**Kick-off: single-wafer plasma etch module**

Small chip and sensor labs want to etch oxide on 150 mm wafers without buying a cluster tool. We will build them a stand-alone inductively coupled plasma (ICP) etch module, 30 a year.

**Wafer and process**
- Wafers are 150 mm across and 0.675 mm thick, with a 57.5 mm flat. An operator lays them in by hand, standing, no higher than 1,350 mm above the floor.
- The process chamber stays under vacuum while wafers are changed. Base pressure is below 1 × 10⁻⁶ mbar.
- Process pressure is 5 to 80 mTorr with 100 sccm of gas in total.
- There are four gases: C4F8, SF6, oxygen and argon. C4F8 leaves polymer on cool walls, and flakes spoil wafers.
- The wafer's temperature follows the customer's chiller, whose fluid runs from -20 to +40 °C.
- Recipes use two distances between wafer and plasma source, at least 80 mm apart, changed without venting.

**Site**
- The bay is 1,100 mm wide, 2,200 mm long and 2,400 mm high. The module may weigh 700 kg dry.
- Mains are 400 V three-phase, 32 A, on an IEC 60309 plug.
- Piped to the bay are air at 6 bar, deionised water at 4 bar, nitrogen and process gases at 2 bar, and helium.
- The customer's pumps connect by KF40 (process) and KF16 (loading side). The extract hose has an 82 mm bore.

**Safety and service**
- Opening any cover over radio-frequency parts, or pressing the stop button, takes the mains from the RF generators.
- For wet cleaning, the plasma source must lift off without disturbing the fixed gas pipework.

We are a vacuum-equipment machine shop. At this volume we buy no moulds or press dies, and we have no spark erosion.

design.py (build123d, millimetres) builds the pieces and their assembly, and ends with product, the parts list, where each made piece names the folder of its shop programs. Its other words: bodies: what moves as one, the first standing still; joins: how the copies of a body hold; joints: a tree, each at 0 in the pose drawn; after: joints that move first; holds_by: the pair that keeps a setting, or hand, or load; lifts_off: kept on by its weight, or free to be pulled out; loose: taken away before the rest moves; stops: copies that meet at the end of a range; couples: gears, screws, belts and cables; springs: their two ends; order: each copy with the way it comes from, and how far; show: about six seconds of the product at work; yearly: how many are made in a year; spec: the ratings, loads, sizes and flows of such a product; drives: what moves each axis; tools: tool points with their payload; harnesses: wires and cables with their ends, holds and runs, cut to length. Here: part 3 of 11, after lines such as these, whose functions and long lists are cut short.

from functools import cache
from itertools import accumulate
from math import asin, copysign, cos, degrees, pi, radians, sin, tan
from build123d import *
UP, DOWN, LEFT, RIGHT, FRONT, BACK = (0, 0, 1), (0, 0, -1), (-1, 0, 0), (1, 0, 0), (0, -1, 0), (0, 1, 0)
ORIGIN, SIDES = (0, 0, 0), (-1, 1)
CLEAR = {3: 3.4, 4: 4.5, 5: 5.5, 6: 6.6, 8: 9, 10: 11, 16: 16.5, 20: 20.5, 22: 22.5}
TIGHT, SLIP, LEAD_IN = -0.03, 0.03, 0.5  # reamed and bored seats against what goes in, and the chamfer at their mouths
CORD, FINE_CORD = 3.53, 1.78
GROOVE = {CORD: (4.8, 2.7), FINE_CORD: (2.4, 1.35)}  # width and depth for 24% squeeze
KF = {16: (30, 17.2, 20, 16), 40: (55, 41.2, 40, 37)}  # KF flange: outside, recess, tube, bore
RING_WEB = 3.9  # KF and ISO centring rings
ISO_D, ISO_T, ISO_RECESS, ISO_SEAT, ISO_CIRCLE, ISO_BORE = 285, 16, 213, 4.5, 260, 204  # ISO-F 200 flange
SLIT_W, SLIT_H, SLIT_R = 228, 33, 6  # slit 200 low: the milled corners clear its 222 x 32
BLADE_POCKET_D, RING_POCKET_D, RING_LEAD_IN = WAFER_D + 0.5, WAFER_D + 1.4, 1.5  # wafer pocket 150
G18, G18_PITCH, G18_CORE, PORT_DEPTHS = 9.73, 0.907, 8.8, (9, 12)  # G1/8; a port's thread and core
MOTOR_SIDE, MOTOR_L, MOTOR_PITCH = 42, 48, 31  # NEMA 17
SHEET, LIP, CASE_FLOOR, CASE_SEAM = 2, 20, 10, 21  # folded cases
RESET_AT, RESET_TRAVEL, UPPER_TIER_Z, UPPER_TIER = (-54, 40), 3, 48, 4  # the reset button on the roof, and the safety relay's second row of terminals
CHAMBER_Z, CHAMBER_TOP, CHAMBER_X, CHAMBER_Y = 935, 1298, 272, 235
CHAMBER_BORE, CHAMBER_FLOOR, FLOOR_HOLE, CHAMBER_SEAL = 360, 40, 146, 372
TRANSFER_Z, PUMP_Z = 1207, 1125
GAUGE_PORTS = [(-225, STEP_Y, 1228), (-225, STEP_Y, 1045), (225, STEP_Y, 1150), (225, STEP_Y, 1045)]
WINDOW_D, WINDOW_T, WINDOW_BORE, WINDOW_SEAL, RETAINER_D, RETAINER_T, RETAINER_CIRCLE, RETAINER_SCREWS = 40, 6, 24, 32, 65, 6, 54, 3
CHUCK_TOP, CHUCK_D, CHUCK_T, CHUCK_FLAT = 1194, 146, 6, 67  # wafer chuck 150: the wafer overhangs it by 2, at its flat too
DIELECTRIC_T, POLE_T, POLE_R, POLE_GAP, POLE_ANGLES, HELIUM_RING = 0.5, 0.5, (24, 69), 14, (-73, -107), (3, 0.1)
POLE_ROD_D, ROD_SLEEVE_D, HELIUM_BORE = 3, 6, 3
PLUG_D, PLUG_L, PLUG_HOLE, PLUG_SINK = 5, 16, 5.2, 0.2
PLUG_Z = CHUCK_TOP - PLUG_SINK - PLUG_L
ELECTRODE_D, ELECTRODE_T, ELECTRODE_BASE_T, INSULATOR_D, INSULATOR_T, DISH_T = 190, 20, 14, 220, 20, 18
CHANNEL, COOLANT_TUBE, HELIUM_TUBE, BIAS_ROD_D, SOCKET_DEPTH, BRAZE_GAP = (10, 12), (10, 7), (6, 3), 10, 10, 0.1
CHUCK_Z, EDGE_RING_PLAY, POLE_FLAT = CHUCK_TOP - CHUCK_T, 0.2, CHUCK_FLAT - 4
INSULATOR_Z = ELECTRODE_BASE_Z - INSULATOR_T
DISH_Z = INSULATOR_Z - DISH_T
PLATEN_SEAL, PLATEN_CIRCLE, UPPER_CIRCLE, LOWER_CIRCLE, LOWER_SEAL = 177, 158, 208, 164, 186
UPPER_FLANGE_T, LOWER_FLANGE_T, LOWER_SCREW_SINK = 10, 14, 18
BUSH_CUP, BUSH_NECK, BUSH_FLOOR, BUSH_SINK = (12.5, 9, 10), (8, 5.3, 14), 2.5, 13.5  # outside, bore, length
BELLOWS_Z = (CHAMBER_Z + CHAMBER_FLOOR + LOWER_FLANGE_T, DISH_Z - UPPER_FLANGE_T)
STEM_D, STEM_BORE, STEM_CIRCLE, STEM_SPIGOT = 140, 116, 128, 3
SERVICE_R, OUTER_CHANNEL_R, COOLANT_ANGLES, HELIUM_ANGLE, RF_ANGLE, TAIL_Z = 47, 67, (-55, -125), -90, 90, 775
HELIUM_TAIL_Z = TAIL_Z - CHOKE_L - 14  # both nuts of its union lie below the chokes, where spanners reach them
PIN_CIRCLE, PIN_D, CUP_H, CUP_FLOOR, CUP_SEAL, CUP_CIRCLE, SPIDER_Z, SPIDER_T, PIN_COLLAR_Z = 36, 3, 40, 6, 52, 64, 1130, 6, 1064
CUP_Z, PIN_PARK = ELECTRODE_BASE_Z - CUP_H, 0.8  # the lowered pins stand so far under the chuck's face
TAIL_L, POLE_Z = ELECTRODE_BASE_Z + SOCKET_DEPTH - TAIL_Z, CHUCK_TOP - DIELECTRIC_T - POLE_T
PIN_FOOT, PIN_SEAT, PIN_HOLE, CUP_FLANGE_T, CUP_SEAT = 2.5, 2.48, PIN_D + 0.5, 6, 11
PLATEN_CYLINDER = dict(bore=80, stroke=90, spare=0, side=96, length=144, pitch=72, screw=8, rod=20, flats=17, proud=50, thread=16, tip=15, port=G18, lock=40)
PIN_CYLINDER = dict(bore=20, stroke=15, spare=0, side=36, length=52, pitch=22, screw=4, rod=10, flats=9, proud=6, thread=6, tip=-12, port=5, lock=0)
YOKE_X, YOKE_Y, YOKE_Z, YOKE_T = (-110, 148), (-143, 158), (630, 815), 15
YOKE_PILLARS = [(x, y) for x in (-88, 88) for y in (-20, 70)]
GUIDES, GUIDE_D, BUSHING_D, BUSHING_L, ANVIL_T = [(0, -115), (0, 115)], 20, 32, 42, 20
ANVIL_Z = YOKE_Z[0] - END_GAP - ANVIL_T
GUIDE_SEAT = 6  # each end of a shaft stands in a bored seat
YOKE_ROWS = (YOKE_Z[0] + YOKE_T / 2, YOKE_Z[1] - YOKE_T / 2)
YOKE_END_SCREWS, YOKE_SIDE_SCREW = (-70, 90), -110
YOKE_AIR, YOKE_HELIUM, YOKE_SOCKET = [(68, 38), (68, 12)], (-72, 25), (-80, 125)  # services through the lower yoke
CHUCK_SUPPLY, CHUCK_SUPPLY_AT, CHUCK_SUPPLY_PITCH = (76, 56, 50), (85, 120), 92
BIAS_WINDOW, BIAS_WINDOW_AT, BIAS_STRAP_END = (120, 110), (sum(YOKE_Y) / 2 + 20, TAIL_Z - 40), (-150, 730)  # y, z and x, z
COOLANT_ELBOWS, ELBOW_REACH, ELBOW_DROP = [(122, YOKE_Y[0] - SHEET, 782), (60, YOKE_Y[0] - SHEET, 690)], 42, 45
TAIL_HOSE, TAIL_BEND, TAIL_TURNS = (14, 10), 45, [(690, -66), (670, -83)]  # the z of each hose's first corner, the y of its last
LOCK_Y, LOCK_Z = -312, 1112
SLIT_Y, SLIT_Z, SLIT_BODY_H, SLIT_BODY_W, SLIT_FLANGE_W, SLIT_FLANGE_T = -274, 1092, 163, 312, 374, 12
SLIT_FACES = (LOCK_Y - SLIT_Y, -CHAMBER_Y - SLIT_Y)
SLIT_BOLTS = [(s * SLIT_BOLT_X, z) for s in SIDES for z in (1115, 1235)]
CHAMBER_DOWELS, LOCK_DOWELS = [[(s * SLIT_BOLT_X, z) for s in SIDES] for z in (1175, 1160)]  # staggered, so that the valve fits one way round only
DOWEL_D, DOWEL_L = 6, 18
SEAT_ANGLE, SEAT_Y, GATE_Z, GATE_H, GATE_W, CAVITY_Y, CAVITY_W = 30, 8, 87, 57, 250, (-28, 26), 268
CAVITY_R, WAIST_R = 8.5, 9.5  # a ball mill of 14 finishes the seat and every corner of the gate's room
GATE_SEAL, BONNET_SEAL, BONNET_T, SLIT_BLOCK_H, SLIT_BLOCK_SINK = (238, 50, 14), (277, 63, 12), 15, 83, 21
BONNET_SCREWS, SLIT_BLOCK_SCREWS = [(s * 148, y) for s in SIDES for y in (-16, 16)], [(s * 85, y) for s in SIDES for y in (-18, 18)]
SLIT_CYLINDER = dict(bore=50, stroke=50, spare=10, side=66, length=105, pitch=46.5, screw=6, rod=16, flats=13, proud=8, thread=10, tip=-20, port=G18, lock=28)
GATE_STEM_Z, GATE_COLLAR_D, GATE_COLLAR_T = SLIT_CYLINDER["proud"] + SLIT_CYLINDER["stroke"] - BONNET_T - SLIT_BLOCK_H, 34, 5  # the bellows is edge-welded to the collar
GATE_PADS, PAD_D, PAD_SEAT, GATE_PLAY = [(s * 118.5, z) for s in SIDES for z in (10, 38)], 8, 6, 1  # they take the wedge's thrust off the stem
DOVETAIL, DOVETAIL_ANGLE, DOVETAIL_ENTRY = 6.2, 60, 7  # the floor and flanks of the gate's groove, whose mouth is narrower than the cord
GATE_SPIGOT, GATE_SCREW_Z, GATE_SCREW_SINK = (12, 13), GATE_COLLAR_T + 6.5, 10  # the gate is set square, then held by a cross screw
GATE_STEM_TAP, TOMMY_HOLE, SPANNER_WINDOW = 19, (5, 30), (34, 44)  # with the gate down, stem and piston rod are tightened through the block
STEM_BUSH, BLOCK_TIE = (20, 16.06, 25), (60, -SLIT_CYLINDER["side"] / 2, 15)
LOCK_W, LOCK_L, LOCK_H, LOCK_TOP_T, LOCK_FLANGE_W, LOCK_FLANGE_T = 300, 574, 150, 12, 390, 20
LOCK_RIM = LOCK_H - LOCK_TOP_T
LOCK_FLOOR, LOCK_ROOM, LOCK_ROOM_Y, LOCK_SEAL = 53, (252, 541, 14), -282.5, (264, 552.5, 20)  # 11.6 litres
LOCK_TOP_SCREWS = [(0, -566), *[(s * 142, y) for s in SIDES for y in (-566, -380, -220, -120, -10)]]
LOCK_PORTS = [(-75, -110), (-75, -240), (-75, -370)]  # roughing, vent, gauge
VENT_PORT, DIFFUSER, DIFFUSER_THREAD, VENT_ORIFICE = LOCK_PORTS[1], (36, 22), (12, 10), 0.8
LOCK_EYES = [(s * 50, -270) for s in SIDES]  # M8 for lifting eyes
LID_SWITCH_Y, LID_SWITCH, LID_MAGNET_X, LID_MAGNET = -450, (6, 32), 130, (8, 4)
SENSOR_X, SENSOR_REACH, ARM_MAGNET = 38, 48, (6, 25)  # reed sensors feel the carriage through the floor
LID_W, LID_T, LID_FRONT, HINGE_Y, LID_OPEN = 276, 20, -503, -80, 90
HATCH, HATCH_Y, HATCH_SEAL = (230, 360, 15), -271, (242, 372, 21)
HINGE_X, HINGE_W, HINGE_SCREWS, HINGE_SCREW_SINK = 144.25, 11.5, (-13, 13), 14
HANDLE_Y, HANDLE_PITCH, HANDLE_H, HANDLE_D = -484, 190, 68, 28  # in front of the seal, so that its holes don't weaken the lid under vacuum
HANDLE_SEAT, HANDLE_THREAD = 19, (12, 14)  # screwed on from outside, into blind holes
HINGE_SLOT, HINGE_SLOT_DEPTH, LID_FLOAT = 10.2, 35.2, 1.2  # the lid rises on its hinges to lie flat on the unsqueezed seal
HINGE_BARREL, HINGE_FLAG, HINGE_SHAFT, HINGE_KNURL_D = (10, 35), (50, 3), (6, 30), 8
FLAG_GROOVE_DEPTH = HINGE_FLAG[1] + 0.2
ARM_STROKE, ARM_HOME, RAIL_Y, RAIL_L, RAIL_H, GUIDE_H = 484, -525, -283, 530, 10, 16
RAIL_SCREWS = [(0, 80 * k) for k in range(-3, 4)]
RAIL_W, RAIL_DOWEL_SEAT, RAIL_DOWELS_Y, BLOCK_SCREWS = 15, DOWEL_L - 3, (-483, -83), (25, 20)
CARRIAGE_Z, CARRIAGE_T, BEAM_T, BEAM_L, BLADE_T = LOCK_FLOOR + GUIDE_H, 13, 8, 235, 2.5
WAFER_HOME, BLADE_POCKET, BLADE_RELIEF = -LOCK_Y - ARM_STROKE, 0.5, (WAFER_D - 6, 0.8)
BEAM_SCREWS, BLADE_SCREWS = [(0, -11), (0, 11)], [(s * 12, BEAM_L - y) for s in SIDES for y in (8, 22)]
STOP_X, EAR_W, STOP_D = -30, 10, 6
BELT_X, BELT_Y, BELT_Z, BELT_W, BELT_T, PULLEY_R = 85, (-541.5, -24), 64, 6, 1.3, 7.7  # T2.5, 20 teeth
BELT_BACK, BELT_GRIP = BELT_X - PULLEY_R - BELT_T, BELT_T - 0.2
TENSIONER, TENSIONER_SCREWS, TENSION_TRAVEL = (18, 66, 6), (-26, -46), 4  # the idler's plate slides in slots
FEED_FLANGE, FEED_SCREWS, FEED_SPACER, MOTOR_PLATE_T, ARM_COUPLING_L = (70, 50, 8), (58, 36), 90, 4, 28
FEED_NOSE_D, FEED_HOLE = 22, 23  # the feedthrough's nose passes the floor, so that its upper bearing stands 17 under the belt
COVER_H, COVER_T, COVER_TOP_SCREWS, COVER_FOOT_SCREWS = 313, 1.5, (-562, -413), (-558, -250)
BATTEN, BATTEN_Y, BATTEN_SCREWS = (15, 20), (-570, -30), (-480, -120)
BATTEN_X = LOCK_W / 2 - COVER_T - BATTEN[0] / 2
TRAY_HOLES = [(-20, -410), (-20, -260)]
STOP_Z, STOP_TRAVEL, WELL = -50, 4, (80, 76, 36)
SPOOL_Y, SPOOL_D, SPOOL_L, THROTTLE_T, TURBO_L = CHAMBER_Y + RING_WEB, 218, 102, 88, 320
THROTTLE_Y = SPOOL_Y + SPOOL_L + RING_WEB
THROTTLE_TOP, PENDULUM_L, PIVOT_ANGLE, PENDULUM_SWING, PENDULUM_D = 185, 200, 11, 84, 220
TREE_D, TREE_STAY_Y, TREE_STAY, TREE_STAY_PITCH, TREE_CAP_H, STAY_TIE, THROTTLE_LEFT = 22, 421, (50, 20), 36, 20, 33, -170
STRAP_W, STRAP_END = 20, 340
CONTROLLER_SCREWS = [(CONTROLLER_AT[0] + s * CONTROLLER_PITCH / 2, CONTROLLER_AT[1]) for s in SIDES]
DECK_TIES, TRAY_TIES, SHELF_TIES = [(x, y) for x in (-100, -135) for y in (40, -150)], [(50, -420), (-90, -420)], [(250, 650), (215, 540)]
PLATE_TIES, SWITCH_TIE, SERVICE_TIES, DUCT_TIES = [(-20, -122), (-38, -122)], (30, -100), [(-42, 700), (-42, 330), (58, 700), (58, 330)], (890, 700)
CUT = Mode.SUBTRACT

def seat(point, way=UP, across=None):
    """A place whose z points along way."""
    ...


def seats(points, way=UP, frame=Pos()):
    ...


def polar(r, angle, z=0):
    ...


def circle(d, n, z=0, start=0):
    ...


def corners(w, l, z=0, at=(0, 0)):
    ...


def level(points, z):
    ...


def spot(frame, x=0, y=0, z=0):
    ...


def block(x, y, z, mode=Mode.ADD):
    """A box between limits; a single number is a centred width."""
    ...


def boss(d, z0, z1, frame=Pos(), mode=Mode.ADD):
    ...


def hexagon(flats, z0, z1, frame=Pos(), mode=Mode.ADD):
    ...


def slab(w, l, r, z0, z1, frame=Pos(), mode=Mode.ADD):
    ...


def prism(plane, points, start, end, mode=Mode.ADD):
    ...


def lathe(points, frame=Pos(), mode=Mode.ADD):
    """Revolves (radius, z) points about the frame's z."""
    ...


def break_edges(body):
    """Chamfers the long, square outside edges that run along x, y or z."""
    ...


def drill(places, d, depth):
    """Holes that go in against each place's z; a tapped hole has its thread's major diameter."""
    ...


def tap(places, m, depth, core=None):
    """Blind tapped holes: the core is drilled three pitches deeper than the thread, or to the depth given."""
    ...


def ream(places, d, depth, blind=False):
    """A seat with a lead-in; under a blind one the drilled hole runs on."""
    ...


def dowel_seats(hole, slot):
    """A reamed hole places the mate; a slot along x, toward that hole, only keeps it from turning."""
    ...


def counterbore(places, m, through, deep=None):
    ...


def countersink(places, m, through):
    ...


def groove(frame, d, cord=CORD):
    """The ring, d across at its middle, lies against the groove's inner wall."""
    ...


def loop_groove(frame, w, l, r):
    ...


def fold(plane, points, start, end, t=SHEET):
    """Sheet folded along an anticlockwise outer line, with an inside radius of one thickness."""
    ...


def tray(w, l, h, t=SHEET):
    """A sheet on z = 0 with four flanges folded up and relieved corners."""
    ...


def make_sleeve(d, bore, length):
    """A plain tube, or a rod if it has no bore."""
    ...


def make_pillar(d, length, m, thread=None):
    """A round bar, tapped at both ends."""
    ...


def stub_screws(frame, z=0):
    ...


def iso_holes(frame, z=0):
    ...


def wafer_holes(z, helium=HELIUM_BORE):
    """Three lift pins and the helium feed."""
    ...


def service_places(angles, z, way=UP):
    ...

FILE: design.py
def make_electrode():
    """Coolant runs half round the inner ring, all round the outer one and back along the inner one."""
    (wide, deep), turns = CHANNEL, (RF_ANGLE - 12, RF_ANGLE + 12)
    with BuildPart() as p:
        boss(ELECTRODE_D, 0, ELECTRODE_T)
        with BuildSketch():
            for r, start, end in ((SERVICE_R, COOLANT_ANGLES[0], turns[0]), (OUTER_CHANNEL_R, turns[1], turns[0] + 360), (SERVICE_R, turns[1], COOLANT_ANGLES[1] + 360)):
                SlotArc(Edge.make_three_point_arc(polar(r, start), polar(r, (start + end) / 2), polar(r, end)), wide)
            with Locations(*[Rot(0, 0, angle) * Pos((SERVICE_R + OUTER_CHANNEL_R) / 2, 0) for angle in turns]):
                Rectangle(OUTER_CHANNEL_R - SERVICE_R, wide - 1)
        extrude(amount=deep, dir=UP, mode=CUT)
        wafer_holes(ELECTRODE_T)
        drill(service_places([HELIUM_ANGLE], ELECTRODE_T), PLUG_HOLE, CHUCK_Z - PLUG_Z)
        drill(service_places(POLE_ANGLES, ELECTRODE_T), ROD_SLEEVE_D + 0.2, ELECTRODE_T)
    return p.part


def make_electrode_base():
    """Vacuum-brazed to the electrode and to the tails, which stand in its sockets."""
    t = ELECTRODE_BASE_T
    with BuildPart() as p:
        boss(ELECTRODE_D, 0, t)
        wafer_holes(t)
        drill(service_places(COOLANT_ANGLES, 0, DOWN), COOLANT_TUBE[0] + BRAZE_GAP, SOCKET_DEPTH)
        drill(service_places(COOLANT_ANGLES, 0, DOWN), COOLANT_TUBE[1], t)
        drill(service_places([HELIUM_ANGLE], 0, DOWN), HELIUM_TUBE[0] + BRAZE_GAP, SOCKET_DEPTH)
        drill(service_places([RF_ANGLE], 0, DOWN), BIAS_ROD_D + BRAZE_GAP, SOCKET_DEPTH)
        drill(service_places(POLE_ANGLES, 0, DOWN), ROD_SLEEVE_D + 0.2, t)
        tap(seats(circle(PLATEN_CIRCLE, 6), DOWN), 5, 9.5, 11.5)
        tap(seats(circle(CUP_CIRCLE, 4, start=20), DOWN), 4, 9.5, 11.5)
    return p.part


def make_platen_insulator():
    h = CHUCK_Z - INSULATOR_Z
    with BuildPart() as p:
        lathe([(STEM_BORE / 2, 0), (INSULATOR_D / 2, 0), (INSULATOR_D / 2, h), (ELECTRODE_D / 2 + 1, h), (ELECTRODE_D / 2 + 1, INSULATOR_T, 0.8), (STEM_BORE / 2, INSULATOR_T)])
        drill(seats(circle(PLATEN_CIRCLE, 6), DOWN), BUSH_NECK[0] + 1.5, INSULATOR_T)
        groove(Pos(0, 0, INSULATOR_T), PLATEN_SEAL)
    return p.part


def make_platen_dish():
    """Its rim is the earthed dark-space shield."""
    r, h, socket = INSULATOR_D / 2 + 1, CHUCK_Z - DISH_Z, STEM_D / 2 + 0.05
    with BuildPart() as p:
        lathe([(STEM_BORE / 2, STEM_SPIGOT), (socket, STEM_SPIGOT), (socket, 0), (r + 4, 0), (r + 4, h, 1), (r, h, 1), (r, DISH_T), (STEM_BORE / 2, DISH_T)])
        groove(Pos(0, 0, DISH_T), PLATEN_SEAL)
        drill(seats(circle(PLATEN_CIRCLE, 6), DOWN), BUSH_NECK[0] + 0.2, DISH_T)
        drill(seats(circle(PLATEN_CIRCLE, 6), DOWN), BUSH_CUP[0] + 0.5, BUSH_SINK)
        tap(seats(circle(UPPER_CIRCLE, 6, start=30), DOWN), 5, 12)
    return p.part


def make_electrode_bush():
    """Its shoulder is on z = 0; the cup shrouds the screw's head, and the neck runs on into the platen's insulator."""
    (cup, cup_bore, cup_l), (neck, neck_bore, neck_l) = BUSH_CUP, BUSH_NECK
    with BuildPart() as p:
        boss(cup, 0, cup_l)
        boss(neck, -neck_l, 0)
        boss(cup_bore, BUSH_FLOOR, cup_l, mode=CUT)
        Hole(neck_bore / 2)
    return p.part


def make_platen_stem():
    with BuildPart() as p:
        boss(STEM_D, 0, DISH_Z + STEM_SPIGOT - YOKE_Z[1])
        Hole(STEM_BORE / 2)
        chamfer(p.edges().filter_by(GeomType.CIRCLE), LEAD_IN)
        tap(seats(circle(STEM_CIRCLE, 6), DOWN), 6, 16)
    return p.part


def make_upper_bellows_flange():
    with BuildPart() as p:
        boss(UPPER_CIRCLE + 18, 0, UPPER_FLANGE_T)
        Hole(FLOOR_HOLE / 2 + 2)
        groove(Pos(0, 0, UPPER_FLANGE_T), PLATEN_SEAL)
        drill(seats(circle(UPPER_CIRCLE, 6, start=30), DOWN), CLEAR[5], UPPER_FLANGE_T)
    return p.part


def make_lower_bellows_flange():
    with BuildPart() as p:
        boss(LOWER_SEAL + 14, 0, LOWER_FLANGE_T)
        Hole(FLOOR_HOLE / 2)
        groove(seat(ORIGIN, DOWN), LOWER_SEAL)
        tap(seats(circle(LOWER_CIRCLE, 6), DOWN), 6, 9.5, 11.5)
    return p.part


def make_platen_bellows():
    return make_sleeve(185, 150, BELLOWS_Z[1] - BELLOWS_Z[0])


def make_coolant_tail():
    return make_sleeve(*COOLANT_TUBE, TAIL_L)


def make_helium_tail():
    return make_sleeve(*HELIUM_TUBE, TAIL_L + TAIL_Z - HELIUM_TAIL_Z)


def make_bias_rod():
    with BuildPart() as p:
        boss(BIAS_ROD_D, 0, TAIL_L)
        tap([seat(ORIGIN, DOWN)], 5, 12)
    return p.part


def make_bias_strap():
    """From under the bias rod, clear of the earthed pillar, and down inside the lower match; z = 0 is the rod's end."""
    (x, z), y, w = BIAS_STRAP_END, BIAS_WINDOW_AT[0], STRAP_W / 2
    with BuildPart() as p:
        prism(Plane.XY, [(w, SERVICE_R + w, 5), (-32, SERVICE_R + w, 30), (-66, y + w, 10), (-80, y + w), (-80, y - w), (-60, y - w, 30), (-26, SERVICE_R - w, 10), (w, SERVICE_R - w, 5)], -SHEET, 0)
        fold(Plane.XZ, [(-80, 0), (x, 0), (x, z - w - TAIL_Z)], -y - w, w - y)
        drill([Pos(0, SERVICE_R), seat((x, y, z - TAIL_Z), LEFT)], CLEAR[5], SHEET)
    return p.part


def make_tail_union():
    """Compression union for 6 mm tube; the tail's end stands on z = 0."""
    with BuildPart() as p:
        boss(10, -20, 10)
        for z in (-20, 0):
            hexagon(13, z, z + 10)
        boss(HELIUM_TUBE[0], 0, 10, mode=CUT)
        Hole(2)
    return p.part


def make_hose_clip():
    """One-ear clip, as pinched."""
    with BuildPart() as p:
        boss(15.2, 0, 7)
        block((7, 10), 5, (0, 7))
        Hole(7)
    return p.part


def chuck_supply_screws(z):
    return seats([(CHUCK_SUPPLY_AT[0] + s * CHUCK_SUPPLY_PITCH / 2, CHUCK_SUPPLY_AT[1], z) for s in SIDES])


def make_chuck_supply():
    w, l, h = CHUCK_SUPPLY
    with BuildPart() as p:
        slab(w, l, 3, 0, h)
        slab(CHUCK_SUPPLY_PITCH + 12, l - 16, 3, 0, 3)
        drill(seats([(s * CHUCK_SUPPLY_PITCH / 2, 0, 3) for s in SIDES]), CLEAR[4], 3)
    return p.part


def make_pin_cup():
    neck = CUP_H - CUP_FLANGE_T
    with BuildPart() as p:
        lathe([(4, 0), (27, 0), (27, neck), (38, neck), (38, CUP_H), (23, CUP_H), (23, CUP_FLOOR), (4, CUP_FLOOR)])
        groove(Pos(0, 0, CUP_H), CUP_SEAL, FINE_CORD)
        drill(seats(circle(CUP_CIRCLE, 4, CUP_H, 20)), CLEAR[4], CUP_FLANGE_T)
        ream([Pos(0, 0, CUP_FLOOR)], CUP_SEAT, CUP_FLOOR)
    return p.part


def make_pin_guide():
    """PEEK bush for the pins' stem, pressed into the cup's floor."""
    r = (CUP_SEAT - 2 * TIGHT) / 2
    with BuildPart() as p:
        lathe([(4, 0), (r - 0.3, 0), (r, 0.8), (r, CUP_FLOOR), (8, CUP_FLOOR), (8, CUP_FLOOR + 8), (4, CUP_FLOOR + 8)])
    return p.part


def make_pin_spider():
    with BuildPart() as p:
        boss(44, 0, SPIDER_T)
        drill(seats(circle(PIN_CIRCLE, 3, SPIDER_T, 90)), PIN_SEAT, SPIDER_T)
        countersink([Pos(0, 0, SPIDER_T)], 4, SPIDER_T)
    return p.part


def make_lift_pin():
    """Its shoulder stands on the spider."""
    foot, h = PIN_FOOT / 2, CHUCK_TOP - PIN_PARK - SPIDER_Z
    with BuildPart() as p:
        lathe([(0, 0), (foot - 0.2, 0), (foot, 0.5), (foot, SPIDER_T), (PIN_D / 2, SPIDER_T), (PIN_D / 2, h, 0.8), (0, h)])
    return p.part


def make_pin_stem():
    """z = 0 is the collar's face that the bellows is welded to."""
    r, h = 3.95, SPIDER_Z - PIN_COLLAR_Z
    with BuildPart() as p:
        lathe([(0, -20), (6, -20), (6, -4), (12, -4), (12, 0), (r, 0), (r, h - LEAD_IN), (r - 0.3, h), (0, h)])
        tap([Pos(0, 0, h)], 4, 8)
        tap([seat((0, 0, -20), DOWN)], 6, 12)
    return p.part


def make_pin_bellows():
    return make_sleeve(24, 12, CUP_Z - PIN_COLLAR_Z)


def make_push_rod():
    return make_pillar(12, PIN_COLLAR_Z - 20 - (YOKE_Z[1] - YOKE_T + PIN_CYLINDER["proud"]), 6)


def tail_hose_corners(tail, nipple, low, y):
    """Down from the tail and across to its elbow; to the upper elbow it rises again."""
    rise = [(nipple[0], y, low)] if nipple[2] - low > 2 * TAIL_BEND else []
    return [tail, (*tail[:2], low), *rise, (nipple[0], y, nipple[2]), nipple]


def yoke_front_screws(z):
    return seats([(x, YOKE_Y[0] - SHEET, z) for x in YOKE_END_SCREWS], FRONT)


def yoke_cover_screws(z):
    return [seat((YOKE_X[1] + SHEET, YOKE_SIDE_SCREW, z), RIGHT), *seats([(x, YOKE_Y[1] + SHEET, z) for x in YOKE_END_SCREWS], BACK)]


def yoke_plate(outer):
    """outer: the way of the face that the pillars' screws are sunk in."""
    prism(Plane.XY, [(YOKE_X[0], YOKE_Y[0]), (YOKE_X[1], YOKE_Y[0], 3), (YOKE_X[1], YOKE_Y[1], 3), (YOKE_X[0], YOKE_Y[1])], 0, YOKE_T)
    ream(seats(level(GUIDES, 0), DOWN) if outer == UP else seats(level(GUIDES, YOKE_T)), BUSHING_D + TIGHT, YOKE_T)
    counterbore(seats(level(YOKE_PILLARS, YOKE_T if outer == UP else 0), outer), 8, YOKE_T)
    tap(seats([(YOKE_X[0], y, YOKE_T / 2) for y in hanger_screws(outer == UP)], LEFT), 6, 20)
    tap(yoke_front_screws(YOKE_T / 2) + yoke_cover_screws(YOKE_T / 2), 4, 12)


def make_upper_yoke():
    with BuildPart() as p:
        yoke_plate(UP)
        counterbore(seats(circle(STEM_CIRCLE, 6), DOWN), 6, YOKE_T)
        drill([Pos(0, 0, YOKE_T), *service_places([RF_ANGLE], YOKE_T)], 18, YOKE_T)
        with BuildSketch():  # the live tails pass with 4 mm of air
            SlotArc(Edge.make_three_point_arc(*[polar(SERVICE_R, angle) for angle in (COOLANT_ANGLES[1], HELIUM_ANGLE, COOLANT_ANGLES[0])]), 18)
        extrude(amount=YOKE_T, dir=UP, mode=CUT)
        drill(seats(corners(PIN_CYLINDER["pitch"], PIN_CYLINDER["pitch"]), DOWN), 4, YOKE_T)
    return p.part


def make_lower_yoke():
    with BuildPart() as p:
        yoke_plate(DOWN)
        drill([Pos(0, 0, YOKE_T)], PLATEN_CYLINDER["thread"], YOKE_T)
        drill(seats(level(YOKE_AIR, YOKE_T)), 5, YOKE_T)
        drill([Pos(*YOKE_HELIUM, YOKE_T)], G18, YOKE_T)
        drill([Pos(*YOKE_SOCKET, YOKE_T)], 16, YOKE_T)
        drill(chuck_supply_screws(YOKE_T) + interlock_screws(interlock_seats()[2]), 4, YOKE_T)
    return p.part


def through_yoke(points):
    """Seats for a fitting inside the lower yoke, then for one beneath it."""
    return [*seats(level(points, YOKE_Z[0] + YOKE_T)), *seats(level(points, YOKE_Z[0]), DOWN)]


def make_guide_shaft():
    return make_pillar(GUIDE_D, CHAMBER_Z - ANVIL_Z - ANVIL_T + 2 * GUIDE_SEAT, 10)


def make_cylinder_plate():
    with BuildPart() as p:
        slab(100, 2 * GUIDES[1][1] + 40, 15, 0, ANVIL_T)
        Hole(PLATEN_CYLINDER["rod"] / 2 + 2)
        drill(seats(level(GUIDES, ANVIL_T)), CLEAR[10], ANVIL_T)
        ream(seats(level(GUIDES, ANVIL_T)), GUIDE_D + SLIP, GUIDE_SEAT)
        drill(seats(corners(PLATEN_CYLINDER["pitch"], PLATEN_CYLINDER["pitch"], ANVIL_T)), PLATEN_CYLINDER["screw"], ANVIL_T)
        tap(seats(level([*PLATE_TIES, SWITCH_TIE], 0), DOWN), 5, 9)
    return p.part

def make_yoke_front():
    """It stays on the yokes, and carries the coolant's elbows."""
    with BuildPart() as p:
        block((YOKE_X[0], YOKE_X[1] - 0.5), (YOKE_Y[0] - SHEET, YOKE_Y[0]), (0, YOKE_Z[1] - YOKE_Z[0]))
        drill([place for z in YOKE_ROWS for place in yoke_front_screws(z - YOKE_Z[0])], CLEAR[4], SHEET)
        drill(seats([(x, y, z - YOKE_Z[0]) for x, y, z in COOLANT_ELBOWS], FRONT), CLEAR[16], SHEET)
    return p.part


def make_yoke_cover():
    """Right side and back; nothing ties it to the platen."""
    x, front, back = YOKE_X[1] + SHEET, YOKE_Y[0] - SHEET, YOKE_Y[1] + SHEET
    with BuildPart() as p:
        fold(Plane.XY, [(x, front), (x, back), (YOKE_X[0], back)], 0, YOKE_Z[1] - YOKE_Z[0])
        drill([place for z in YOKE_ROWS for place in yoke_cover_screws(z - YOKE_Z[0])], CLEAR[4], SHEET)
    return p.part


def make_coolant_elbow():
    """Lagged bulkhead elbow; the hose is crimped between nipple and ferrule, and leaves along its x."""
    outlet = seat((ELBOW_DROP, 0, ELBOW_REACH), RIGHT)
    with BuildPart() as p:
        lathe([(0, -26), (5, -26), (5, -13), (8, -13), (8, 0), (21, 0), (21, ELBOW_REACH + 22, 12), (0, ELBOW_REACH + 22)])
        boss(38, -ELBOW_DROP, 0, outlet)
        boss(7, -26, ELBOW_REACH + 5, mode=CUT)
        drill([outlet], 6, ELBOW_DROP)
        lathe([(5, -12), (8, -12), (8, 0), (5, 0)], outlet, CUT)
    return p.part


def make_yoke_pillar():
    return make_pillar(20, YOKE_Z[1] - YOKE_Z[0] - 2 * YOKE_T, 8, 26)


# ---- Slit valve
def seat_y(z):
    """The wedge seat leans forward over the slit."""
    return SEAT_Y - (z - TRANSFER_Z + SLIT_Z) * tan(radians(SEAT_ANGLE))


def seat_z(y):
    return TRANSFER_Z - SLIT_Z + (SEAT_Y - y) / tan(radians(SEAT_ANGLE))


def gate_face():
    return seat((0, SEAT_Y, TRANSFER_Z - SLIT_Z - GATE_Z), (0, cos(radians(SEAT_ANGLE)), sin(radians(SEAT_ANGLE))))


def make_slit_body():
    front, back = SLIT_FACES
    with BuildPart() as room:
        prism(Plane.YZ, [*[(y, 0) for y in CAVITY_Y], *[(y, seat_z(y)) for y in CAVITY_Y[::-1]]], -CAVITY_W / 2, CAVITY_W / 2)
        fillet(room.edges() - room.edges().group_by(Axis.Z)[0], CAVITY_R)
    with BuildPart() as p:
        block(SLIT_FLANGE_W, SLIT_FACES, (0, SLIT_BODY_H))
        for s in SIDES:
            slab(100, back - front - 2 * SLIT_FLANGE_T, WAIST_R, 0, SLIT_BODY_H, Pos(s * (SLIT_BODY_W / 2 + 50), (front + back) / 2), CUT)
        add(room.part, mode=CUT)
        slab(SLIT_W, SLIT_H, SLIT_R, front, back, seat((0, 0, TRANSFER_Z - SLIT_Z), BACK), CUT)  # slit 200 low
        drill(seats([(x, back, z - SLIT_Z) for x, z in SLIT_BOLTS], BACK), CLEAR[8], back - front)
        loop_groove(seat((0, front, TRANSFER_Z - SLIT_Z), FRONT), *GATE_SEAL)
        loop_groove(seat((0, back, TRANSFER_Z - SLIT_Z), BACK), *GATE_SEAL)
        tap(seats(level(BONNET_SCREWS, 0), DOWN), 6, 17)
        for y, way, dowels in zip(SLIT_FACES, (FRONT, BACK), (LOCK_DOWELS, CHAMBER_DOWELS)):
            ream(seats([(x, y, z - SLIT_Z) for x, z in dowels], way), DOWEL_D + TIGHT, SLIT_FLANGE_T)
    return p.part


def gate_pads():
    return seats([(x, CAVITY_Y[0] + GATE_PLAY, z) for x, z in GATE_PADS], FRONT)


def gate_screw(sink=0):
    return seat((0, CAVITY_Y[0] + GATE_PLAY + sink, GATE_SCREW_Z), FRONT)


def dovetail_groove(frame, w, l, r):
    """The cutter goes in and out by a hole in the middle of one short side, which also vents the groove."""
    deep, half = GROOVE[CORD][1], DOVETAIL / 2
    mouth = half - deep / tan(radians(DOVETAIL_ANGLE))
    with BuildPart(mode=Mode.PRIVATE) as way:
        for s, mode in ((1, Mode.ADD), (-1, CUT)):
            for z, aside in ((0, s * mouth), (-deep, s * half)):
                with BuildSketch(Plane(frame).offset(z)):
                    RectangleRounded(w + 2 * aside, l + 2 * aside, r + aside)
            loft(ruled=True, mode=mode)
    add(way.part, mode=CUT)
    drill([frame * Pos(w / 2, 0)], DOVETAIL_ENTRY, deep)


def make_slit_gate():
    front = CAVITY_Y[0] + GATE_PLAY
    with BuildPart() as p:
        prism(Plane.YZ, [(front, 0), (seat_y(GATE_Z), 0), (seat_y(GATE_Z + GATE_H), GATE_H), (front, GATE_H)], -GATE_W / 2, GATE_W / 2)
        dovetail_groove(gate_face(), *GATE_SEAL)
        drill([seat(ORIGIN, DOWN)], GATE_COLLAR_D + 0.1, GATE_COLLAR_T)
        drill([seat((0, 0, GATE_COLLAR_T), DOWN)], GATE_SPIGOT[0] + 0.1, GATE_SPIGOT[1] + 1)
        counterbore([gate_screw()], 5, -CAVITY_Y[0] - GATE_PLAY, GATE_SCREW_SINK)
        ream(gate_pads(), PAD_D, PAD_SEAT, blind=True)
    return p.part


def make_gate_pad():
    """z = 0 is the gate's face; it runs 0.1 off the valve's wall."""
    r = (PAD_D - 2 * TIGHT) / 2
    with BuildPart() as p:
        lathe([(1, -PAD_SEAT), (r - 0.3, -PAD_SEAT), (r, 0.8 - PAD_SEAT), (r, GATE_PLAY - 0.4), (r - 0.6, GATE_PLAY - 0.1), (1, GATE_PLAY - 0.1)])  # bored, to vent its seat
    return p.part


def stem_cross_holes():
    """For the gate's screw, and for a tommy bar."""
    return seats([(0, -GATE_SPIGOT[0] / 2, GATE_Z + GATE_SCREW_Z - GATE_STEM_Z), (0, -8, TOMMY_HOLE[1])], FRONT)


def make_gate_stem():
    h, r, (screw, tommy) = GATE_Z + GATE_COLLAR_T - GATE_STEM_Z, GATE_SPIGOT[0] / 2, stem_cross_holes()
    top = h + GATE_SPIGOT[1]
    with BuildPart() as p:
        lathe([(0, 0), (7, 0), (8, 2), (8, h - GATE_COLLAR_T), (GATE_COLLAR_D / 2, h - GATE_COLLAR_T), (GATE_COLLAR_D / 2, h), (r, h), (r, top - LEAD_IN), (r - LEAD_IN, top), (0, top)])
        tap([seat(ORIGIN, DOWN)], 10, GATE_STEM_TAP)
        drill([screw], 5, GATE_SPIGOT[0])
        drill([tommy], TOMMY_HOLE[0], 16)
    return p.part


def make_gate_bellows():
    return make_sleeve(GATE_COLLAR_D, 20, GATE_Z)


def make_bonnet():
    with BuildPart() as p:
        block(SLIT_BODY_W, (SLIT_FACES[0], SLIT_FACES[1] - 1), (-BONNET_T, 0))
        Hole(8.5)
        loop_groove(Pos(0, sum(CAVITY_Y) / 2), *BONNET_SEAL)
        drill(seats(level(BONNET_SCREWS, 0)), CLEAR[6], BONNET_T)
        tap(seats(level(SLIT_BLOCK_SCREWS, -BONNET_T), DOWN), 6, 9, 11)
    return p.part


def make_actuator_block():
    with BuildPart() as p:
        slab(200, SLIT_CYLINDER["side"], 6, 0, SLIT_BLOCK_H)
        Hole(9)
        block(SPANNER_WINDOW[0], SLIT_CYLINDER["side"], (0, SPANNER_WINDOW[1]), CUT)
        ream([Pos(0, 0, SLIT_BLOCK_H)], STEM_BUSH[0] + TIGHT, STEM_BUSH[2])
        counterbore(seats(level(SLIT_BLOCK_SCREWS, 0), DOWN), 6, SLIT_BLOCK_H, SLIT_BLOCK_SINK)
        tap(seats(corners(SLIT_CYLINDER["pitch"], SLIT_CYLINDER["pitch"]), DOWN), 6, 18)
        tap([seat(BLOCK_TIE, FRONT)], 5, 9)
    return p.part


def make_pilot_valve():
    with BuildPart() as p:
        boss(G18, -6, 0)
        hexagon(14, 0, 8)
        slab(30, 36, 3, 8, 46)
    return p.part


# ---- Load lock
def lock_dowels():
    return seats([(x, 0, z - LOCK_Z) for x, z in LOCK_DOWELS], BACK)


def make_lock_body():
    room, drive = Pos(0, LOCK_ROOM_Y), Pos(BELT_X, BELT_Y[0])
    with BuildPart() as p:
        block(LOCK_W, (-LOCK_L, 0), (0, LOCK_RIM))
        block(LOCK_FLANGE_W, (-LOCK_FLANGE_T, 0), (SLIT_Z - LOCK_Z, LOCK_H))
        block(LOCK_W + 0.4, (-LOCK_FLANGE_T, 0), (LOCK_RIM, LOCK_H), CUT)
        break_edges(p.part)
        slab(*LOCK_ROOM, LOCK_FLOOR, LOCK_RIM, room, CUT)
        loop_groove(room * Pos(0, 0, LOCK_RIM), *LOCK_SEAL)
        slab(SLIT_W, SLIT_H, SLIT_R, -20, 0, seat((0, 0, TRANSFER_Z - LOCK_Z), BACK), CUT)  # slit 200 low
        tap(seats([(x, 0, z - LOCK_Z) for x, z in SLIT_BOLTS], BACK), 8, 15, 17)
        dowel_seats(*lock_dowels())
        tap(seats(level(LOCK_TOP_SCREWS, LOCK_RIM)), 4, 10)
        tap(seats([(x, RAIL_Y + y, LOCK_FLOOR) for x, y in RAIL_SCREWS]), 3, 8)
        ream(seats(level(rail_dowels(), LOCK_FLOOR)), DOWEL_D + TIGHT, RAIL_DOWEL_SEAT)
        ream(seats(level(arm_stops(), LOCK_FLOOR)), STOP_D + TIGHT, 12)
        tap(seats([(BELT_X, BELT_Y[1] + y, LOCK_FLOOR) for y in TENSIONER_SCREWS]), 5, 16)
        tap(seats(level(LOCK_EYES, LOCK_FLOOR)), 8, 16)
        boss(FEED_HOLE, 0, LOCK_FLOOR, drive, CUT)
        groove(drive * seat(ORIGIN, DOWN), WINDOW_SEAL)
        tap(seats(corners(*FEED_SCREWS), DOWN, drive), 4, 10)
        drill(seats(level(LOCK_PORTS[::2], 0), DOWN), KF[16][3], LOCK_FLOOR)
        tap([Pos(*VENT_PORT, LOCK_FLOOR)], DIFFUSER_THREAD[0], DIFFUSER_THREAD[1] + 2, LOCK_FLOOR)
        for port in seats(level(LOCK_PORTS, 0), DOWN):
            tap(stub_screws(port), 5, 11)
        tap(seats([(s * BATTEN_X, y, 0) for s in SIDES for y in BATTEN_SCREWS], DOWN), 5, 17)
        tap(arm_sensors(), 8, 14, SENSOR_REACH + 0.5)
        drill([Pos(BATTEN_X, LID_SWITCH_Y, LOCK_RIM)], LID_SWITCH[0] + 0.1, LID_SWITCH[1])
        lathe([(0, 0), (5, 0), (5, LOCK_RIM - 20), (0, LOCK_RIM - 17)], Pos(BATTEN_X, LID_SWITCH_Y), CUT)  # drilled up to it, for its lead
    return p.part


def arm_stops():
    reach = (EAR_W + STOP_D) / 2
    return [(STOP_X, ARM_HOME - reach), (STOP_X, ARM_HOME + ARM_STROKE + reach)]


def rail_dowels():
    """The rail is pushed against these before it is screwed down."""
    return [((RAIL_W + DOWEL_D) / 2, y) for y in RAIL_DOWELS_Y]


def arm_sensors():
    return seats([(SENSOR_X, y, 0) for y in (ARM_HOME, ARM_HOME + ARM_STROKE)], DOWN)


def make_arm_sensor():
    with BuildPart() as p:
        boss(6, -SENSOR_REACH, -12)
        boss(8, -12, 0)
        hexagon(10, 0, 8)
    return p.part


def make_lock_top():
    with BuildPart() as p:
        block(LOCK_W, (-LOCK_L, 0), (0, LOCK_TOP_T))
        slab(*HATCH, 0, LOCK_TOP_T, Pos(0, HATCH_Y), CUT)
        loop_groove(Pos(0, HATCH_Y, LOCK_TOP_T), *HATCH_SEAL)
        countersink(seats(level(LOCK_TOP_SCREWS, LOCK_TOP_T)), 4, LOCK_TOP_T)
        drill(seats([(s * HINGE_X, HINGE_Y + y, LOCK_TOP_T) for s in SIDES for y in HINGE_SCREWS]), 4, LOCK_TOP_T)
    return p.part


def make_lock_lid():
    """The origin is on the hinge's axis. The heel lies flat on the lock's top when the lid is upright, which keeps a hand on the handle clear of the drum."""
    r, lean = LID_T / 2, radians(LID_OPEN - 90)
    with BuildPart() as p:
        prism(Plane.YZ, [(LID_FRONT - HINGE_Y, -r), (r / cos(lean) + r * tan(lean), -r, r + 0.5), (r / cos(lean) - r * tan(lean), r), (LID_FRONT - HINGE_Y, r, 2)], -LID_W / 2, LID_W / 2)
        for s in SIDES:
            with BuildSketch(Plane(seat((s * LID_W / 2, 0, -LID_FLOAT / 2), (s, 0, 0), UP))):
                SlotCenterToCenter(LID_FLOAT, HINGE_SLOT)
            extrude(amount=-HINGE_SLOT_DEPTH, mode=CUT)
            flag = seat((s * LID_W / 2, -HINGE_FLAG[0] / 2, -LID_FLOAT / 2), (s, 0, 0), UP)
            slab(HINGE_SLOT + LID_FLOAT, HINGE_FLAG[0] + HINGE_SLOT, HINGE_SLOT / 2, -FLAG_GROOVE_DEPTH, 0, flag, CUT)
        drill([seat((LID_MAGNET_X, LID_SWITCH_Y - HINGE_Y, -r), DOWN)], LID_MAGNET[0] + 0.1, LID_MAGNET[1] + 0.5)
        tap(seats([(s * HANDLE_PITCH / 2, HANDLE_Y - HINGE_Y, r) for s in SIDES]), 6, *HANDLE_THREAD)
    return p.part


def make_hinge_barrel():
    """A friction hinge's case; z = 0 is the lid's side, in which its flag lies."""
    (d, l), (reach, t) = HINGE_BARREL, HINGE_FLAG
    with BuildPart() as p:
        with BuildSketch():
            SlotCenterPoint((reach / 2, 0), (reach, 0), d)
        extrude(amount=-t)
        boss(d, -l, 0)
        drill([Pos()], HINGE_SHAFT[0] + 0.06, HINGE_SHAFT[1])
    return p.part


def make_hinge_pin():
    """The friction hinge's shaft, whose knurled end is pressed into the block."""
    face = HINGE_X - HINGE_W / 2 - LID_W / 2
    with BuildPart() as p:
        boss(HINGE_SHAFT[0], -HINGE_SHAFT[1], face)
        boss(HINGE_KNURL_D, 0, face + HINGE_W)
    return p.part


def make_hinge_block():
    with BuildPart() as p:
        prism(Plane.YZ, [(-20, 0), (20, 0), (20, LID_T - 2, 2), (-20, LID_T - 2, 2)], -HINGE_W / 2, HINGE_W / 2)
        ream([seat((HINGE_W / 2, 0, LID_T / 2), RIGHT)], HINGE_KNURL_D + TIGHT, HINGE_W)
        counterbore(seats([(0, y, LID_T - 2) for y in HINGE_SCREWS]), 4, LID_T, HINGE_SCREW_SINK)
    return p.part


def make_handle_foot():
    """The tube leaves toward +y."""
    with BuildPart() as p:
        prism(Plane.YZ, [(-29, 0), (22, 0), (26, HANDLE_H - 34), (35, HANDLE_H - 34), (35, HANDLE_H), (-29, HANDLE_H, 54)], -17, 17)
        fillet([edge for edge in p.edges().filter_by(GeomType.CIRCLE)], 9)
        drill([seat((0, 35, HANDLE_H - 17), BACK)], HANDLE_D, 8)
        counterbore([Pos(0, 0, HANDLE_H)], 6, HANDLE_H, HANDLE_H - HANDLE_SEAT)
    return p.part


def make_rail():
    with BuildPart() as p:
        prism(Plane.XZ, rail_section(0), -RAIL_L / 2, RAIL_L / 2)
        counterbore(seats(level(RAIL_SCREWS, RAIL_H)), 3, RAIL_H, 4.5)
    return p.part


def rail_section(play):
    side = RAIL_W / 2 + play
    half = [(side, 0), (side, 5.5), (side - 1.2, 7), (side, 8.5), (side, RAIL_H + play)]
    return half + [(-x, z) for x, z in half[::-1]]


def make_rail_block():
    with BuildPart() as p:
        block(32, 42, (4, GUIDE_H))
        prism(Plane.XZ, rail_section(0.04), -21, 21, CUT)
        drill(seats(corners(*BLOCK_SCREWS, GUIDE_H)), 3, 5)
    return p.part


def clamp_screws(x):
    return seats([(x, 3 * s, 6) for s in SIDES], RIGHT)


def make_carriage():
    with BuildPart() as p:
        prism(Plane.XY, [(-22, -20), (22, -20), (22, -6, 4), (BELT_BACK, -6), (BELT_BACK, 6), (22, 6, 4), (22, 20), (-22, 20),
                         (-22, EAR_W / 2, 4), (STOP_X - 6, EAR_W / 2), (STOP_X - 6, -EAR_W / 2), (-22, -EAR_W / 2, 4)], 0, CARRIAGE_T)
        block((BELT_BACK - 10, BELT_BACK), 12, (BELT_Z - CARRIAGE_Z, 0))
        counterbore(seats(corners(*BLOCK_SCREWS, CARRIAGE_T)), 3, CARRIAGE_T, 5)
        drill(seats(level(BEAM_SCREWS, CARRIAGE_T)), 4, CARRIAGE_T)
        tap(clamp_screws(BELT_BACK), 3, 9)
        drill([Pos(SENSOR_X, 0, CARRIAGE_T)], ARM_MAGNET[0] + 0.1, CARRIAGE_T)
    return p.part


def make_belt_clamp():
    with BuildPart() as p:
        low = BELT_Z - CARRIAGE_Z
        prism(Plane.XZ, [(BELT_GRIP, low), (BELT_T + 3, low), (BELT_T + 3, 11), (0, 11), (0, low + BELT_W + 0.5), (BELT_GRIP, low + BELT_W + 0.5)], -6, 6)
        drill(clamp_screws(BELT_T + 3), CLEAR[3], 5)
    return p.part


def make_arm_beam():
    with BuildPart() as p:
        slab(40, BEAM_L + 20, 4, 0, BEAM_T, Pos(0, BEAM_L / 2 - 10))
        slab(18, BEAM_L - 80, 8, 0, BEAM_T, Pos(0, BEAM_L / 2 - 4), CUT)
        countersink(seats(level(BEAM_SCREWS, BEAM_T)), 4, BEAM_T)
        drill(seats(level(BLADE_SCREWS, BEAM_T)), 3, BEAM_T)
    return p.part


def make_blade():
    """The origin is under the wafer's centre; the fork passes round the lift pins."""
    shift = ARM_HOME - WAFER_HOME
    root = shift + BEAM_L - 30
    with BuildPart() as p:
        prism(Plane.XY, [(-20, root), (20, root), (50, -85, 20), (50, 80, 6), (-50, 80, 6), (-50, -85, 20)], 0, BLADE_T)
        slab(PIN_CIRCLE + 14, 140, 20, 0, BLADE_T, Pos(0, 45), CUT)
        boss(BLADE_POCKET_D, BLADE_T - BLADE_POCKET, BLADE_T, mode=CUT)  # wafer pocket 150
        boss(BLADE_RELIEF[0], BLADE_T - BLADE_RELIEF[1], BLADE_T, mode=CUT)  # only the wafer's rim lies on it
        drill(seats([(x, y + shift, BLADE_T) for x, y in BLADE_SCREWS]), CLEAR[3], BLADE_T)
    return p.part


def make_belt():
    with BuildPart() as p:
        with BuildSketch():
            SlotCenterToCenter(BELT_Y[1] - BELT_Y[0], 2 * (PULLEY_R + BELT_T), rotation=90)
            SlotCenterToCenter(BELT_Y[1] - BELT_Y[0], 2 * PULLEY_R, rotation=90, mode=CUT)
        extrude(amount=BELT_W)
    return p.part


def make_pulley(hub):
    """z = 0 is the belt's lower edge."""
    with BuildPart() as p:
        lathe([(3, -1.2), (PULLEY_R + 2, -1.2), (PULLEY_R + 2, -0.2), (PULLEY_R, -0.2), (PULLEY_R, BELT_W + 0.2), (PULLEY_R + 2, BELT_W + 0.2), (PULLEY_R + 2, BELT_W + 1.2), (3, BELT_W + 1.2)])
        drill(seats(circle(2 * PULLEY_R - 0.4, 20, BELT_W + 0.2, 9)), 1.2, BELT_W + 0.4)
        if hub:
            lathe([(3, -9), (7, -9), (7, -1.2), (3, -1.2)])
            drill([seat((0, 7, -5), BACK)], 4, 6)
    return p.part


def make_tensioner():
    """The origin is under the idler's axis."""
    w, l, t = TENSIONER
    with BuildPart() as p:
        with BuildSketch():
            with Locations((0, 8 - l / 2)):
                RectangleRounded(w, l, 4)
            with Locations(*[(0, y) for y in TENSIONER_SCREWS]):
                SlotCenterToCenter(TENSION_TRAVEL, CLEAR[5], rotation=90, mode=CUT)
        extrude(amount=t)
        drill([Pos(0, 0, t)], 5, t)
    return p.part


def make_idler_stud():
    low = BELT_Z - LOCK_FLOOR - TENSIONER[2] - 1.25
    with BuildPart() as p:
        lathe([(0, -5.5), (2.5, -5.5), (2.5, 0), (5, 0), (5, low), (2.97, low), (2.97, low + 8.5), (5, low + 8.5), (5, low + 12), (0, low + 12)])
        hexagon(4, low + 9.5, low + 12, mode=CUT)
    return p.part


def make_feedthrough():
    with BuildPart() as p:
        slab(*FEED_FLANGE[:2], 5, -FEED_FLANGE[2], 0)
        boss(34, -53, 0)
        boss(FEED_NOSE_D, 0, LOCK_FLOOR)
        Hole(3.03)
        drill(seats(corners(*FEED_SCREWS)), CLEAR[4], FEED_FLANGE[2])
    return p.part


def make_vent_diffuser():
    """The gas seeps out through the cup's porous wall."""
    (d, h), (m, stem) = DIFFUSER, DIFFUSER_THREAD
    with BuildPart() as p:
        lathe([(0, -stem), (m / 2, -stem), (m / 2, 0), (d / 2, 0), (d / 2, h - 5, 2), (0, h - 5)])
        hexagon(13, h - 5, h)
        boss(d - 4, 3, h - 7, mode=CUT)
        boss(6, 2 - stem, 3, mode=CUT)
        boss(VENT_ORIFICE, -stem, 0, mode=CUT)
    return p.part


def motor_holes(frame, t):
    drill([frame], 23, t)
    drill(seats(corners(MOTOR_PITCH, MOTOR_PITCH), UP, frame), CLEAR[3], t)


def make_motor_plate():
    with BuildPart() as p:
        slab(*FEED_FLANGE[:2], 5, 0, MOTOR_PLATE_T)
        motor_holes(Pos(0, 0, MOTOR_PLATE_T), MOTOR_PLATE_T)
        drill(seats(corners(*FEED_SCREWS), DOWN), CLEAR[4], MOTOR_PLATE_T)
    return p.part


def cover_screws(s):
    return seats([*[(s * LOCK_W / 2, y, -BATTEN[1] / 2) for y in COVER_TOP_SCREWS], *[(s * LOCK_W / 2, y, 14 - COVER_H) for y in COVER_FOOT_SCREWS]], (s, 0, 0))


def make_lock_cover():
    """Front and right side."""
    x = LOCK_W / 2
    with BuildPart() as p:
        fold(Plane.XY, [(-x, -LOCK_L), (x, -LOCK_L), (x, -LOCK_FLANGE_T - 1)], -COVER_H, -1, COVER_T)
        drill(cover_screws(1), CLEAR[4], COVER_T)
        slab(*WELL[:2], 2, -COVER_T, 0, seat((0, -LOCK_L, STOP_Z), FRONT), CUT)
    return p.part


def make_cover_side():
    # So deep a U would strike the brake's ram: the left side is welded on at the corner and dressed
    with BuildPart() as p:
        block((-LOCK_W / 2, COVER_T - LOCK_W / 2), (COVER_T - LOCK_L, -LOCK_FLANGE_T - 1), (-COVER_H, -1))
        drill(cover_screws(-1), CLEAR[4], COVER_T)
    return p.part


def make_cover_batten():
    with BuildPart() as p:
        block(BATTEN[0], BATTEN_Y, (-BATTEN[1], 0))
        drill(seats([(0, y, 0) for y in BATTEN_SCREWS]), CLEAR[5], BATTEN[1])
        drill(seats([(BATTEN[0] / 2, y, -BATTEN[1] / 2) for y in COVER_TOP_SCREWS], RIGHT), 4, BATTEN[0])
        drill([Pos(0, LID_SWITCH_Y)], 8, BATTEN[1])  # for the lid switch's lead
    return p.part


def make_cover_tray():
    x = LOCK_W / 2 - COVER_T
    with BuildPart() as p:
        fold(Plane.XZ, [(-x, 25), (-x, 0), (x, 0), (x, 25)], LOCK_FLANGE_T + 1, LOCK_L - 4)
        drill(seats([(x, y, 14) for y in COVER_FOOT_SCREWS], RIGHT), 4, 2 * x)
        drill(seats(level(TRAY_HOLES, SHEET)), 50, SHEET)
        drill(seats(level(TRAY_TIES, SHEET)), 5, SHEET)
    return p.part


def make_stop_well():
    with BuildPart() as p:
        tray(WELL[0] + 2 * SHEET, WELL[1] + 2 * SHEET, WELL[2])
        Hole(11.25)
    return p.part


def make_stop_switch():
    with BuildPart() as p:
        lathe([(0, -45), (10.5, -45), (10.5, -14), (11, -14), (11, 0), (15, 0), (15, 12), (8.05, 12), (8.05, -STOP_TRAVEL), (0, -STOP_TRAVEL)])
    return p.part


def make_stop_button():
    with BuildPart() as p:
        lathe([(0, 0), (8, 0), (8, 16), (24, 16), (24, 28, 5), (0, 32)])
    return p.part


def make_reset_button():
    with BuildPart() as p:
        lathe([(0, RESET_TRAVEL - STOP_TRAVEL), (8, RESET_TRAVEL - STOP_TRAVEL), (8, 14, 1), (0, 14)])
    return p.part


# ---- Pumping line and gauges
def iso_flange(frame):
    """ISO-F 200 flange, its face looking along the frame's z."""
    lathe([(ISO_BORE / 2, -ISO_T), (ISO_D / 2, -ISO_T), (ISO_D / 2, 0), (ISO_RECESS / 2, 0), (ISO_RECESS / 2, -ISO_SEAT), (ISO_BORE / 2, -ISO_SEAT)], frame)
    drill(iso_holes(frame), CLEAR[10], ISO_T)


def make_pump_spool():
    with BuildPart() as p:
        lathe([(ISO_BORE / 2, ISO_T), (SPOOL_D / 2, ISO_T), (SPOOL_D / 2, SPOOL_L - ISO_T), (ISO_BORE / 2, SPOOL_L - ISO_T)])
        iso_flange(seat(ORIGIN, DOWN))
        iso_flange(Pos(0, 0, SPOOL_L))
    return p.part


def make_iso_ring():
    """ISO 200 centring ring with its squeezed O-ring and outer ring."""
    lip, h = ISO_RECESS / 2 - 0.15, RING_WEB / 2
    with BuildPart() as p:
        lathe([(lip - 3, -h - 2), (lip, -h - 2), (lip, -h), (lip + 13, -h), (lip + 13, h), (lip, h), (lip, h + 2), (lip - 3, h + 2)])
    return p.part


def pivot():
    return Pos(polar(PENDULUM_L, PIVOT_ANGLE))


def make_throttle_body():
    """Seen from the chamber: y up, z from the pump's face to the spool's."""
    start, middle = PIVOT_ANGLE + 180, THROTTLE_T / 2
    swing = [spot(pivot(), *polar(PENDULUM_L, start + k * PENDULUM_SWING / 2)) for k in range(3)]
    with BuildPart() as p:
        prism(Plane.XY, [(THROTTLE_LEFT, THROTTLE_TOP, 30), (THROTTLE_LEFT, -160, 80), (90, -325, 120), (385, -325, 150), (385, -110, 150), (180, THROTTLE_TOP, 80)], 0, THROTTLE_T)
        boss(70, -90, 0, pivot())
        with BuildSketch(Plane.XY.offset(middle - 6)):
            SlotArc(Edge.make_three_point_arc(*swing), PENDULUM_D + 12)
        extrude(amount=12, dir=UP, mode=CUT)
        prism(Plane.XY, [spot(pivot(), *polar(r, start + angle))[:2] for r, angle in ((150, -16), (150, PENDULUM_SWING + 16), (42, PENDULUM_SWING / 2 + 180))], middle - 6, middle + 6, CUT)
        boss(20.1, -60, middle + 20, pivot(), CUT)
        boss(ISO_BORE, 0, THROTTLE_T, mode=CUT)
        for face in throttle_faces():
            drill([face], ISO_RECESS, ISO_SEAT)
            drill(iso_holes(face), 10, 20)
        drill(throttle_screw_holes(), 6, 18)
    return p.part


def throttle_faces():
    return [seat(ORIGIN, DOWN), Pos(0, 0, THROTTLE_T)]


def throttle_screw_holes():
    """For the shelf on top, and for the gauge tree's stay at the side."""
    back = THROTTLE_Y + THROTTLE_T
    return [*seats([(x, THROTTLE_TOP, back - y) for x, y in CONTROLLER_SCREWS], BACK),
            *seats([(THROTTLE_LEFT, GAUGE_PORTS[1][2] - PUMP_Z + s * TREE_STAY_PITCH / 2, back - TREE_STAY_Y) for s in SIDES], LEFT)]
